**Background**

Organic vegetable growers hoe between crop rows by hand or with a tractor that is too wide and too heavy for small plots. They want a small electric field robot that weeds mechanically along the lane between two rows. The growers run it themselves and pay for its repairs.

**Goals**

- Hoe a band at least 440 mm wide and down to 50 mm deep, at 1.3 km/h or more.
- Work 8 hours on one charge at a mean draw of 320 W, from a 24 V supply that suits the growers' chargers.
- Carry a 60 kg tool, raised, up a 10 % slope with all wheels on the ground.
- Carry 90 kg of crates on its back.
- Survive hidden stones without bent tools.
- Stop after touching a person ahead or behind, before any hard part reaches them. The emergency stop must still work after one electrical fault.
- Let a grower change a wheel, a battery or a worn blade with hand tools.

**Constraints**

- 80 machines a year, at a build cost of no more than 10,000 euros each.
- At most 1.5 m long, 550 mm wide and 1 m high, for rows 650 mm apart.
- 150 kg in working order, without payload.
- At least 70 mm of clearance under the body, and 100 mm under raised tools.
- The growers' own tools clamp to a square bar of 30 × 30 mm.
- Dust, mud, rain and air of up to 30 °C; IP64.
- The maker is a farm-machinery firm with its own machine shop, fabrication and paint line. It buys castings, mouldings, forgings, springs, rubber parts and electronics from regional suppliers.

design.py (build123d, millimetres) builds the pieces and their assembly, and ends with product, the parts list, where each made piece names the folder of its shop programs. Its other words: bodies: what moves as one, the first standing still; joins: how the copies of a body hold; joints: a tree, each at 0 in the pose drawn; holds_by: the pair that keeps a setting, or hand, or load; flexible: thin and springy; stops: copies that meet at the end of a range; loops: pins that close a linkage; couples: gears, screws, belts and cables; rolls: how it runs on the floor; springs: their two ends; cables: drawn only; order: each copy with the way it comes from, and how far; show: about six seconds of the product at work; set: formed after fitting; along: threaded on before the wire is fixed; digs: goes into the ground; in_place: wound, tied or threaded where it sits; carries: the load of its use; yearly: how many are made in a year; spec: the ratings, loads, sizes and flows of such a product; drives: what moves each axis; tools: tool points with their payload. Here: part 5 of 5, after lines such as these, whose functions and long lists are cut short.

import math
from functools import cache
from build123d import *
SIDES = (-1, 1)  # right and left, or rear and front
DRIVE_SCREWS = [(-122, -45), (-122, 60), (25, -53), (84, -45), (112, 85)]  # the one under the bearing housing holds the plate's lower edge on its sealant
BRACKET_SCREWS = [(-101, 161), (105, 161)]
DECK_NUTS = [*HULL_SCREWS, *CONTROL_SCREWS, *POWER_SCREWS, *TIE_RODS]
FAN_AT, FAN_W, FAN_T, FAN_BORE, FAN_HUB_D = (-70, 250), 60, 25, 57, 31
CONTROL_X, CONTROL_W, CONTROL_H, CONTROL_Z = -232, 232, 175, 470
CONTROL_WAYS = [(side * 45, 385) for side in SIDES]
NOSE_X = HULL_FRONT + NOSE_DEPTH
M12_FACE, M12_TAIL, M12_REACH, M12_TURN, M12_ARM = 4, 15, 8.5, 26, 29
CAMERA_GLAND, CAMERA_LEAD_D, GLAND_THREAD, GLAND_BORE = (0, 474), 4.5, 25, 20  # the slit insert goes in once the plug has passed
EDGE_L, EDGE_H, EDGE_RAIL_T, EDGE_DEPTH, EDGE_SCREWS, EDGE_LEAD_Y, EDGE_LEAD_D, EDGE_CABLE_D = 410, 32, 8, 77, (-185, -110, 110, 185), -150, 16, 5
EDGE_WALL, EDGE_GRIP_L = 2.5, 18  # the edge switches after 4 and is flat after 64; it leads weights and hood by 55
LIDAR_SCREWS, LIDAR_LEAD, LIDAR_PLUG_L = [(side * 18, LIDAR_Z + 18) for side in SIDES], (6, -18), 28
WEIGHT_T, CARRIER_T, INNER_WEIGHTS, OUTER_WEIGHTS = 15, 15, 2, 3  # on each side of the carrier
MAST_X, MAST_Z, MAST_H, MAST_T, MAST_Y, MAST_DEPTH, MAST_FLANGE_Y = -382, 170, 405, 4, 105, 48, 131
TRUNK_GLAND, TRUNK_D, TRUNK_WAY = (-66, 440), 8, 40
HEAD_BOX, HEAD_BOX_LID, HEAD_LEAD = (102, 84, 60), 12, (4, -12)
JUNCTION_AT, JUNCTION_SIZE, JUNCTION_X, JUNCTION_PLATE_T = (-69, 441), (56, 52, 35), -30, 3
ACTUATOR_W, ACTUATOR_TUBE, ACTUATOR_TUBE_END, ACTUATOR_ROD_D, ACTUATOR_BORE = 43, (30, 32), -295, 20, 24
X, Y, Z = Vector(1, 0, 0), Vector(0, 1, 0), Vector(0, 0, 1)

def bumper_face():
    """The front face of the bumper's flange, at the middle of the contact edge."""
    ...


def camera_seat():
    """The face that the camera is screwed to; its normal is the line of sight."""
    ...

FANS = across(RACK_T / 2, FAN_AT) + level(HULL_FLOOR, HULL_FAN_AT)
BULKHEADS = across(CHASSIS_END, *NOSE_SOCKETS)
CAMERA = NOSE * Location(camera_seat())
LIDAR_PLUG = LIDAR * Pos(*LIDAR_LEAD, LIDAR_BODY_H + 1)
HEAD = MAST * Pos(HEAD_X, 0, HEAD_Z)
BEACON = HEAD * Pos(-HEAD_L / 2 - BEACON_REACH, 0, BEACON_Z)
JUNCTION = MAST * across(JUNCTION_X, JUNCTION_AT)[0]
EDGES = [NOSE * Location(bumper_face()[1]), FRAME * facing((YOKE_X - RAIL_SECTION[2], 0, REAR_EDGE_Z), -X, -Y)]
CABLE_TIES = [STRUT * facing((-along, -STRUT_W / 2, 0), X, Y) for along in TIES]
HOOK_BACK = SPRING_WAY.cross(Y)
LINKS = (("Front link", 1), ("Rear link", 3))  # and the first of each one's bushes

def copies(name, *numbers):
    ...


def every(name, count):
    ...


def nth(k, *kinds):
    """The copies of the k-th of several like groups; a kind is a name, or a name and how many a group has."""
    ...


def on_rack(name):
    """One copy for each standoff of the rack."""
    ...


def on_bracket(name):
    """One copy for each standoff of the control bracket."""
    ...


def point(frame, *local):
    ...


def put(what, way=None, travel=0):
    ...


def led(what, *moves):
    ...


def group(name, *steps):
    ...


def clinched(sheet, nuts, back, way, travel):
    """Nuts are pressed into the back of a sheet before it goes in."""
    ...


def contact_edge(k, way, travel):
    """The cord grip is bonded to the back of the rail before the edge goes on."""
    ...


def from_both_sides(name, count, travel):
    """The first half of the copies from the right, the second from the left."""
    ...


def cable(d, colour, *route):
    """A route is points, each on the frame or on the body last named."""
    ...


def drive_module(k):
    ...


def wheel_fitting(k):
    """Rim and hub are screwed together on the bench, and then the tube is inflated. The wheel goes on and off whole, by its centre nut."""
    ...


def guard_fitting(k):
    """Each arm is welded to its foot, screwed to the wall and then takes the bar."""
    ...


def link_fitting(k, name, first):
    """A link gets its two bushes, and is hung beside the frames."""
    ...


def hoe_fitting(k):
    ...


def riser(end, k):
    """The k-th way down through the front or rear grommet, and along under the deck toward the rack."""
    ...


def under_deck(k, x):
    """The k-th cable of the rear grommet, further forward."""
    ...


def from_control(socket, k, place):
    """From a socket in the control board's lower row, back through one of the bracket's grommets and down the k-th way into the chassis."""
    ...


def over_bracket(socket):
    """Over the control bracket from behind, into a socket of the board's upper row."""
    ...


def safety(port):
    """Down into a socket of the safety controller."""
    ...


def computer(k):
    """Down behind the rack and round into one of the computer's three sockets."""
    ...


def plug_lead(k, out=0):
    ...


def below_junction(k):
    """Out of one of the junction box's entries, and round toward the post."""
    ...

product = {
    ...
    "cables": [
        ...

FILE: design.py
        cable(3, "black", *from_control("fan", 4, 2)[:2], (-200, 24, 408), *[(CONTROL_X + x, *CONTROL_WAYS[1]) for x in (22, -3)], (-246, 52, 378), (-251, 56, 364), point(FANS[1], FAN_W / 2, 18, FAN_T / 2)),
        cable(5, "black", *from_control("lidar", 8, 3), *under_deck(8, 60), (150, 26, 322), (240, 30, 322), (300, 50, 320), point(BULKHEADS[1], 0, 0, -M12_TAIL)),
        cable(4, "black", *safety("front edge")[::-1], (-276, 4, 506), (-274, -10, 420), (-269, -34, 376), *riser(-1, 0), *under_deck(0, 60), (150, -26, 322), (240, -28, 322), (300, -40, 320), point(BULKHEADS[0], 0, 0, -M12_TAIL)),
        cable(CAMERA_LEAD_D, "black", point(CAMERA, 0, 0, 0), point(CAMERA, 0, 0, -9), (NOSE_X + 4, *CAMERA_GLAND), (NOSE_X - 10, *CAMERA_GLAND), (322, *CAMERA_GLAND), (316, *CAMERA_GLAND), (300, 0, 452), *riser(1, 0), (110, -14, 308), (20, -30, 300), *computer(0)),
        # The turn on top of the weights pays out when the lidar is let down
        cable(5, "black", *[point(LIDAR_PLUG, x, 0, z) for x, z in ((0, LIDAR_PLUG_L), (-1, 40), (-6, 66), (-6, 126))], (390, -14, 315), (424, -20, 312), (430, -48, 312), (406, -56, 318), (391, -30, 325), (377, -6, 322), plug_lead(1, 14), plug_lead(1)),
        cable(EDGE_CABLE_D, "black", *[point(EDGES[0], EDGE_LEAD_Y, 0, z) for z in (0, -EDGE_GRIP_L, -26)], (420, -140, 300), (390, -114, 315), plug_lead(0, 16), plug_lead(0)),
        cable(TRUNK_D, "black", point(JUNCTION, -6.5, -JUNCTION_SIZE[1] / 2 - 6, 12), (-403, -74, 540), (-414, -68, 475), (MAST_X - 12, TRUNK_GLAND[0], TRUNK_GLAND[1] + 2), (MAST_X, *TRUNK_GLAND), (MAST_X + 10, *TRUNK_GLAND), (-338, *TRUNK_GLAND),
              (-304, -72, 466), (-280, -80, 516), *over_bracket("trunk")),
        cable(4, "black", (-338, *TRUNK_GLAND), (-312, -52, 452), (-290, -20, 500), *safety("rear edge")),  # the rear edge's pair leaves the trunk inside the hull
        cable(6, "black", *below_junction(1.5), (-434, -36, 600), (-452, -38, 640), (-464, -34, 658), (-468, -ACTUATOR_W / 2, 662)),
        cable(5, "black", *below_junction(0.5), (-432, -40, 620), (-442, -34, 690), (-446, -22, 738), point(HEAD, *HEAD_LEAD, -12)),
        cable(5, "black", *below_junction(-1.5), (-430, -47, 620), (-456, -36, 682), (-500, -26, 708), (-536, -8, 738), (-542, 0, 775), point(BEACON, 0, 0, 0)),
        # The loop above the two ties pays out for the whole stroke
        cable(EDGE_CABLE_D, "black", point(JUNCTION, 0, 0, -JUNCTION_PLATE_T - 52), (-514, -86, 614), (-570, -150, 626), "carriage", (-602, -190, 616), (-588, -170, 576), (-552, -112, 530),
              *[point(tie, 0, EDGE_CABLE_D / 2, z) for tie in CABLE_TIES for z in (4, -4)], (-664, -112, 442), (-686, -126, 422), (-722, -141, 448), *[point(EDGES[1], -EDGE_LEAD_Y, 0, z) for z in (-26, -EDGE_GRIP_L, 0)]),
    ],
    "order": [
        put("Chassis pan-1"), put(every("Pan nut", 6), -X, 20), put("Nut bar-1", Z, 70),
        *[step for sheet, nuts in (("Chassis side", ("Side nut", 2 * len(DRIVE_SCREWS + BRACKET_SCREWS))), ("Bay frame", ("Hatch nut", 4))) for k, side in enumerate(SIDES)
          for step in clinched(*nth(k, sheet), nth(k, nuts), Y * -side, Y * side, 60)],
        *clinched("Chassis deck-1", [*every("Deck nut", len(DECK_NUTS)), *nth(1, ("Fan nut", 4))], -Z, Z, 30),
        put(every("Bulkhead socket", 2), X, 30), *[led(name, -X * 100, -Z * 60, Y * side * 150) for name, side in zip(every("Bulkhead nut", 2), SIDES)],
        *[step for k in range(4) for step in drive_module(k)],
        group("rack", put("Rack base-1"), put("Rack wall-1", Z, 20), put([*on_rack("Standoff"), *nth(0, ("Fan nut", 4))], -X, 60), put("Probe nut-1", X, 60), put(every("Rubber buffer", 4), -Z, 20), put(every("Buffer screw", 4), Z, 200),
              put("Computer-1", -X, 50), put(every("Computer screw", 4), X, 60), put(["Fan frame-1", "Fan rotor-1"], X, 50), put(nth(0, ("Fan screw", 4)), X, 60),
              put("Heat probe-1", -X, 60), put("Probe screw-1", -X, 60), put(every("Drive board", 2), X, 50), put(on_rack("Board screw"), X, 50)),
        led("@rack", Z * 28, Y * -320), put(every("Floor seal", 4), -Z, 20), put(every("Floor screw", 4), -Z, 30),
        group("hull", put("Hull floor-1"), put(every("Floor stiffener", 2), -Z, 20), put("Battery tray-1", Z, 20), *from_both_sides("Hull side", 1, 120),
              *clinched("Hull front-1", every("Nose nut", 2), -X, X, 30),
              put("Hull rear-1", -X, 40), led("Upper nut bar-1", X * 10, Z * 80),
              group("hull rim", put("Hull rim-1"), put(every("Panel nut", 4), -Z, 20), put(every("Lid boss", 4), Z, 20)), put("@hull rim", Z, 30),
              put("Cable gland-1", -X, 40), put("Gland nut-2", X, 30), led("Camera gland-1", -X * 130, Z * 120), put("Gland nut-1", X, 20),
              put("Vent-1", X, 20), led("Vent nut-1", -X * 130, Z * 120),
              put(every("Grommet", 2), -Z, 30), put("Lid gasket-1", Z, 10), put("Battery pad-1", Z, 240)),
        put("@hull", Z, 30), put(every("Hull screw", 4), Z, 250), put(["Fan frame-2", "Fan rotor-2"], Z, 240), put(nth(1, ("Fan screw", 4)), Z, 250),
        group("power", put("Power bracket-1"), put(every("Ear nut", 6), -X, 60), led(every("Shelf nut", 4), -Z * 20, -X * 60), put([*every("Contactor", 2), "Precharge resistor-1"], X, 20), put(every("Ear screw", 6), X, 50)),
        led("@power", Z * 30, -X * 30, Z * 210), put(every("Power bracket screw", 2), Z, 250),
        put("Fuse block-1", Z, 70), put(copies("Ear screw", 7, 8), Z, 70), put(["Battery socket-1", "Battery plug-1"], Z, 70), put(every("Socket screw", 2), Z, 70),
        group("control", put("Control bracket-1"), put(on_bracket("Standoff"), -X, 20), put(every("Safety nut", 2), X, 60), put(copies("Grommet", 3, 4), -X, 20),
              put("Safety controller-1", -X, 20), put(every("Safety screw", 2), -X, 40), put("Control board-1", X, 60), put(on_bracket("Board screw"), X, 60)),
        led("@control", Z * 26, X * 70, Z * 220), put(every("Control bracket screw", 2), Z, 250), put(every("Tie rod", 2), Z, 250), put(every("Tie rod nut", 2), Z, 240),
        group("nose", put("Front plate-1"), put(every("Camera nut", 2), -X, 20), put(every("Nose spacer", 8), -X, 20), put("Weight carrier-1", X, 20), put("Bumper-1", X, 120),
              put("Rating plate-1", bumper_face()[0].z_dir, 20), put(every("Plate rivet", 4), bumper_face()[0].z_dir, 30),
              *clinched("Hood bracket-1", every("Hood nut", 2), -Z, X, 130), *[step for k, side in enumerate(SIDES) for step in clinched(*nth(k, "Hood tab"), nth(k, "Cheek nut"), Y * -side, X, 130)],
              put("Hood trim-1", Z, 120), put("Nose grommet-1", -X, 20), *contact_edge(0, X, 30), led(nth(0, ("Edge screw", 4)), -X * 20, -Z * 220)),
        put("@nose", X, 30), put(every("Nose top screw", 2), X, 180), put(every("Nose screw", 4), X, 180),
        *[led(name, X * 26, Y * side * 220) for name, side in zip(every("Nose plug", 2), SIDES)], put(every("Weight rod", 2), -Y, 320),
        *[put(name, Y * SIDES[k % 2], 220) for k, name in enumerate([*every("Inner weight", 2 * INNER_WEIGHTS), *every("Outer weight", 2 * OUTER_WEIGHTS), *every("End weight", 2)])],
        *from_both_sides("Weight washer", 2, 150), *from_both_sides("Weight nut", 2, 150),
        group("lidar", put("Lidar guard-1"), put(["Lidar body-1", "Lidar head-1"], Z, 90), put(every("Lidar screw", 2), -X, 30), put("Lidar plug-1", Z, 20)),
        led("@lidar", -Z * 72, X * 160), put(every("Lidar guard screw", 2), X, 180),
        group("camera", put("Camera bracket-1"), put("Camera-1", camera_seat().z_dir, 30), put(every("Camera screw", 2), -camera_seat().z_dir, 50)),
        put("@camera", X, 160), put(every("Camera bracket screw", 2), X, 160), put("Hood-1", X, 160), put(every("Hood screw", 2), Z, 70), *from_both_sides("Cheek screw", 1, 130),
        group("mast", put("Mast-1"), put(["Lower mast tube-1", "Upper mast tube-1"], X, 20), put("Post-1", -X, 60), put("Junction plate-1", -Y, 120), put("Head tray-1", Z, 20),
              put("Beacon bracket-1", -X, 20), put("Beacon shelf-1", -X, 100), put(["Head box-1", "Head module-1", "Head box lid-1"], Z, 80), led(every("Head screw", 4), -Z * 30, -X * 200),
              put(["Beacon base-1", "Beacon lens-1"], Z, 50), put(every("Beacon screw", 2), -Z, 30),
              put(["Junction box-1"], X, 70), put(every("Junction screw", 2), -X, 200), put("Tool plug-1", -X, 200),
              put([*every("Lower mast sleeve", 2), *every("Upper mast sleeve", 2)], X, 40)),
        put("@mast", -X, 60), put(every("Mast washer", 4), -X, 220), put([*every("Lower mast bolt", 2), *every("Upper mast bolt", 2)], -X, 260),
        group("carriage", put("Carriage plate-1"), put(every("Hitch ear", 4), -X, 20), put(every("Actuator lug", 2), X, 20), put(["Actuator housing-1", "Actuator case screw-1", "Actuator tube-1", "Actuator rod-1"], Z, 220),
              put("Rod bolt-1", -Y, 200), put("Actuator nut-2", Y, 150)),
        put("@carriage", -X, 200), put(every("Actuator spacer", 2), -X, 200), *from_both_sides("Post washer", 1, 230), put("Post bolt-1", -Y, 300), put("Actuator nut-1", Y, 230),
        *from_both_sides("Slide", 1, 140), *from_both_sides("Keeper", 1, 140), put(every("Slide bolt", 6), -X, 200), *[led(nth(k, ("Slide nut", 3)), X * 15, Y * side * 120) for k, side in enumerate(SIDES)],
        group("tool frame", put("Frame side-1"), put([*every("Cross bar", 2), "Cross angle-1", "Buffer bridge-1"], Y, 20), put("Frame side-2", Y, 20), put(every("Break-back buffer", 2), -X, 40),
              group("rear bar", put("Yoke-1"), put("Rear rail-1", -X, 40), *contact_edge(1, -X, 20), put(nth(1, ("Edge screw", 4)), X, 130)), put("@rear bar", -X, 60),
              put(every("Yoke shim", 2), Z, 60), *from_both_sides("Yoke bolt", 1, 140), *[led(name, Y * -side * 20, -Z * 100) for name, side in zip(every("Yoke nut", 2), SIDES)],
              put("Spring rod-1", -Z, 130), put(copies("Pivot shim", 1, 2, 4, 5), -Z, 100),
              group("tool bar", put("Lower side-1"), put(["Back tube-1"], Y, 20), put("Lower side-2", Y, 20), put(every("Tool tube", 2), -Z, 30), put(every("Buffer seat", 2), Z, 40), put("Spring rod-2", Z, 40), put(copies("Pivot shim", 3, 6), Z, 40),
                    *[step for k in range(3) for step in hoe_fitting(k)]),
              put("@tool bar", -Z, 100),
              *[step for name, first in LINKS for k in range(2) for step in link_fitting(k, name, first)],
              *from_both_sides("Pivot sleeve", 4, 12), *from_both_sides("Pivot washer", 4, 10), *from_both_sides("Pivot bolt", 3, 40), *from_both_sides("Yoke pivot bolt", 1, 40),
              *[led(f"Pivot nut-{k + first}", Y * -side * 20, way * 220) for k, side in enumerate(SIDES) for first, way in ((1, -Z), (3, Z))],
              *[led(name, HOOK_BACK * 22, Z * 200) for name in every("Spring", 2)], {**put(every("Cable tie", 2)), "in_place": "tied"}),
        put("@tool frame", -X, 150), put(every("Hitch pin", 2), -Y, 360), put(every("R-clip", 4), Z, 60),
        *from_both_sides("Hatch gasket", 1, 130), *from_both_sides("Hatch ring", 4, 130), *[led(nth(k, "Hatch"), Y * side * 20, -Z * 10, Y * side * 110) for k, side in enumerate(SIDES)], *from_both_sides("Hatch screw", 4, 130),
        *[step for k in range(4) for step in wheel_fitting(k)],
        *[step for k in range(4) for step in guard_fitting(k)],
        group("panel", put("Panel-1"), put(["Keypad-1", "Display-1"], Z, 30), put(["Stop button body-1", "Stop button head-1"], Z, 70), put("Stop button nut-1", -Z, 60),
              put("Charge socket-1", Z, 90), put("Charge socket nut-1", -Z, 60), put(["Main switch body-1", "Main switch key-1"], Z, 90), put("Main switch nut-1", -Z, 60)),
        put("Panel gasket-1", Z, 320), put(every("Panel ring", 4), Z, 320), put("@panel", Z, 380), put(every("Panel screw", 4), Z, 330),
        put(every("Battery", 2), Z, 540), put(every("Cable lug", 4), Z, 340), put(every("Terminal bolt", 4), Z, 350), put("Battery strap-1", Z, 350), put(every("Wing nut", 2), Z, 350),
        group("lid", put("Lid-1"), *from_both_sides("Lid rail", 1, 20), put(every("Brow cheek", 2), -Z, 20), put("Lid brow-1", -Z, 30)),
        put("@lid", Z, 340), put(every("Lid washer", 4), Z, 310), put(every("Lid screw", 4), Z, 320),
    ],
    "show": [{"move": {"lift": 156}, "light": True, "seconds": 1.5}, {"move": {"roll": 500}, "seconds": 1.5, "steady": True}, {"move": {"roll": 577, "break-back": 50}, "seconds": 0.4},
             {"move": {"roll": 700, "break-back": 0}, "seconds": 0.5}, {"move": {"roll": 1000}, "seconds": 1, "steady": True}, {"move": {"lift": 0}, "seconds": 1.5}],
}
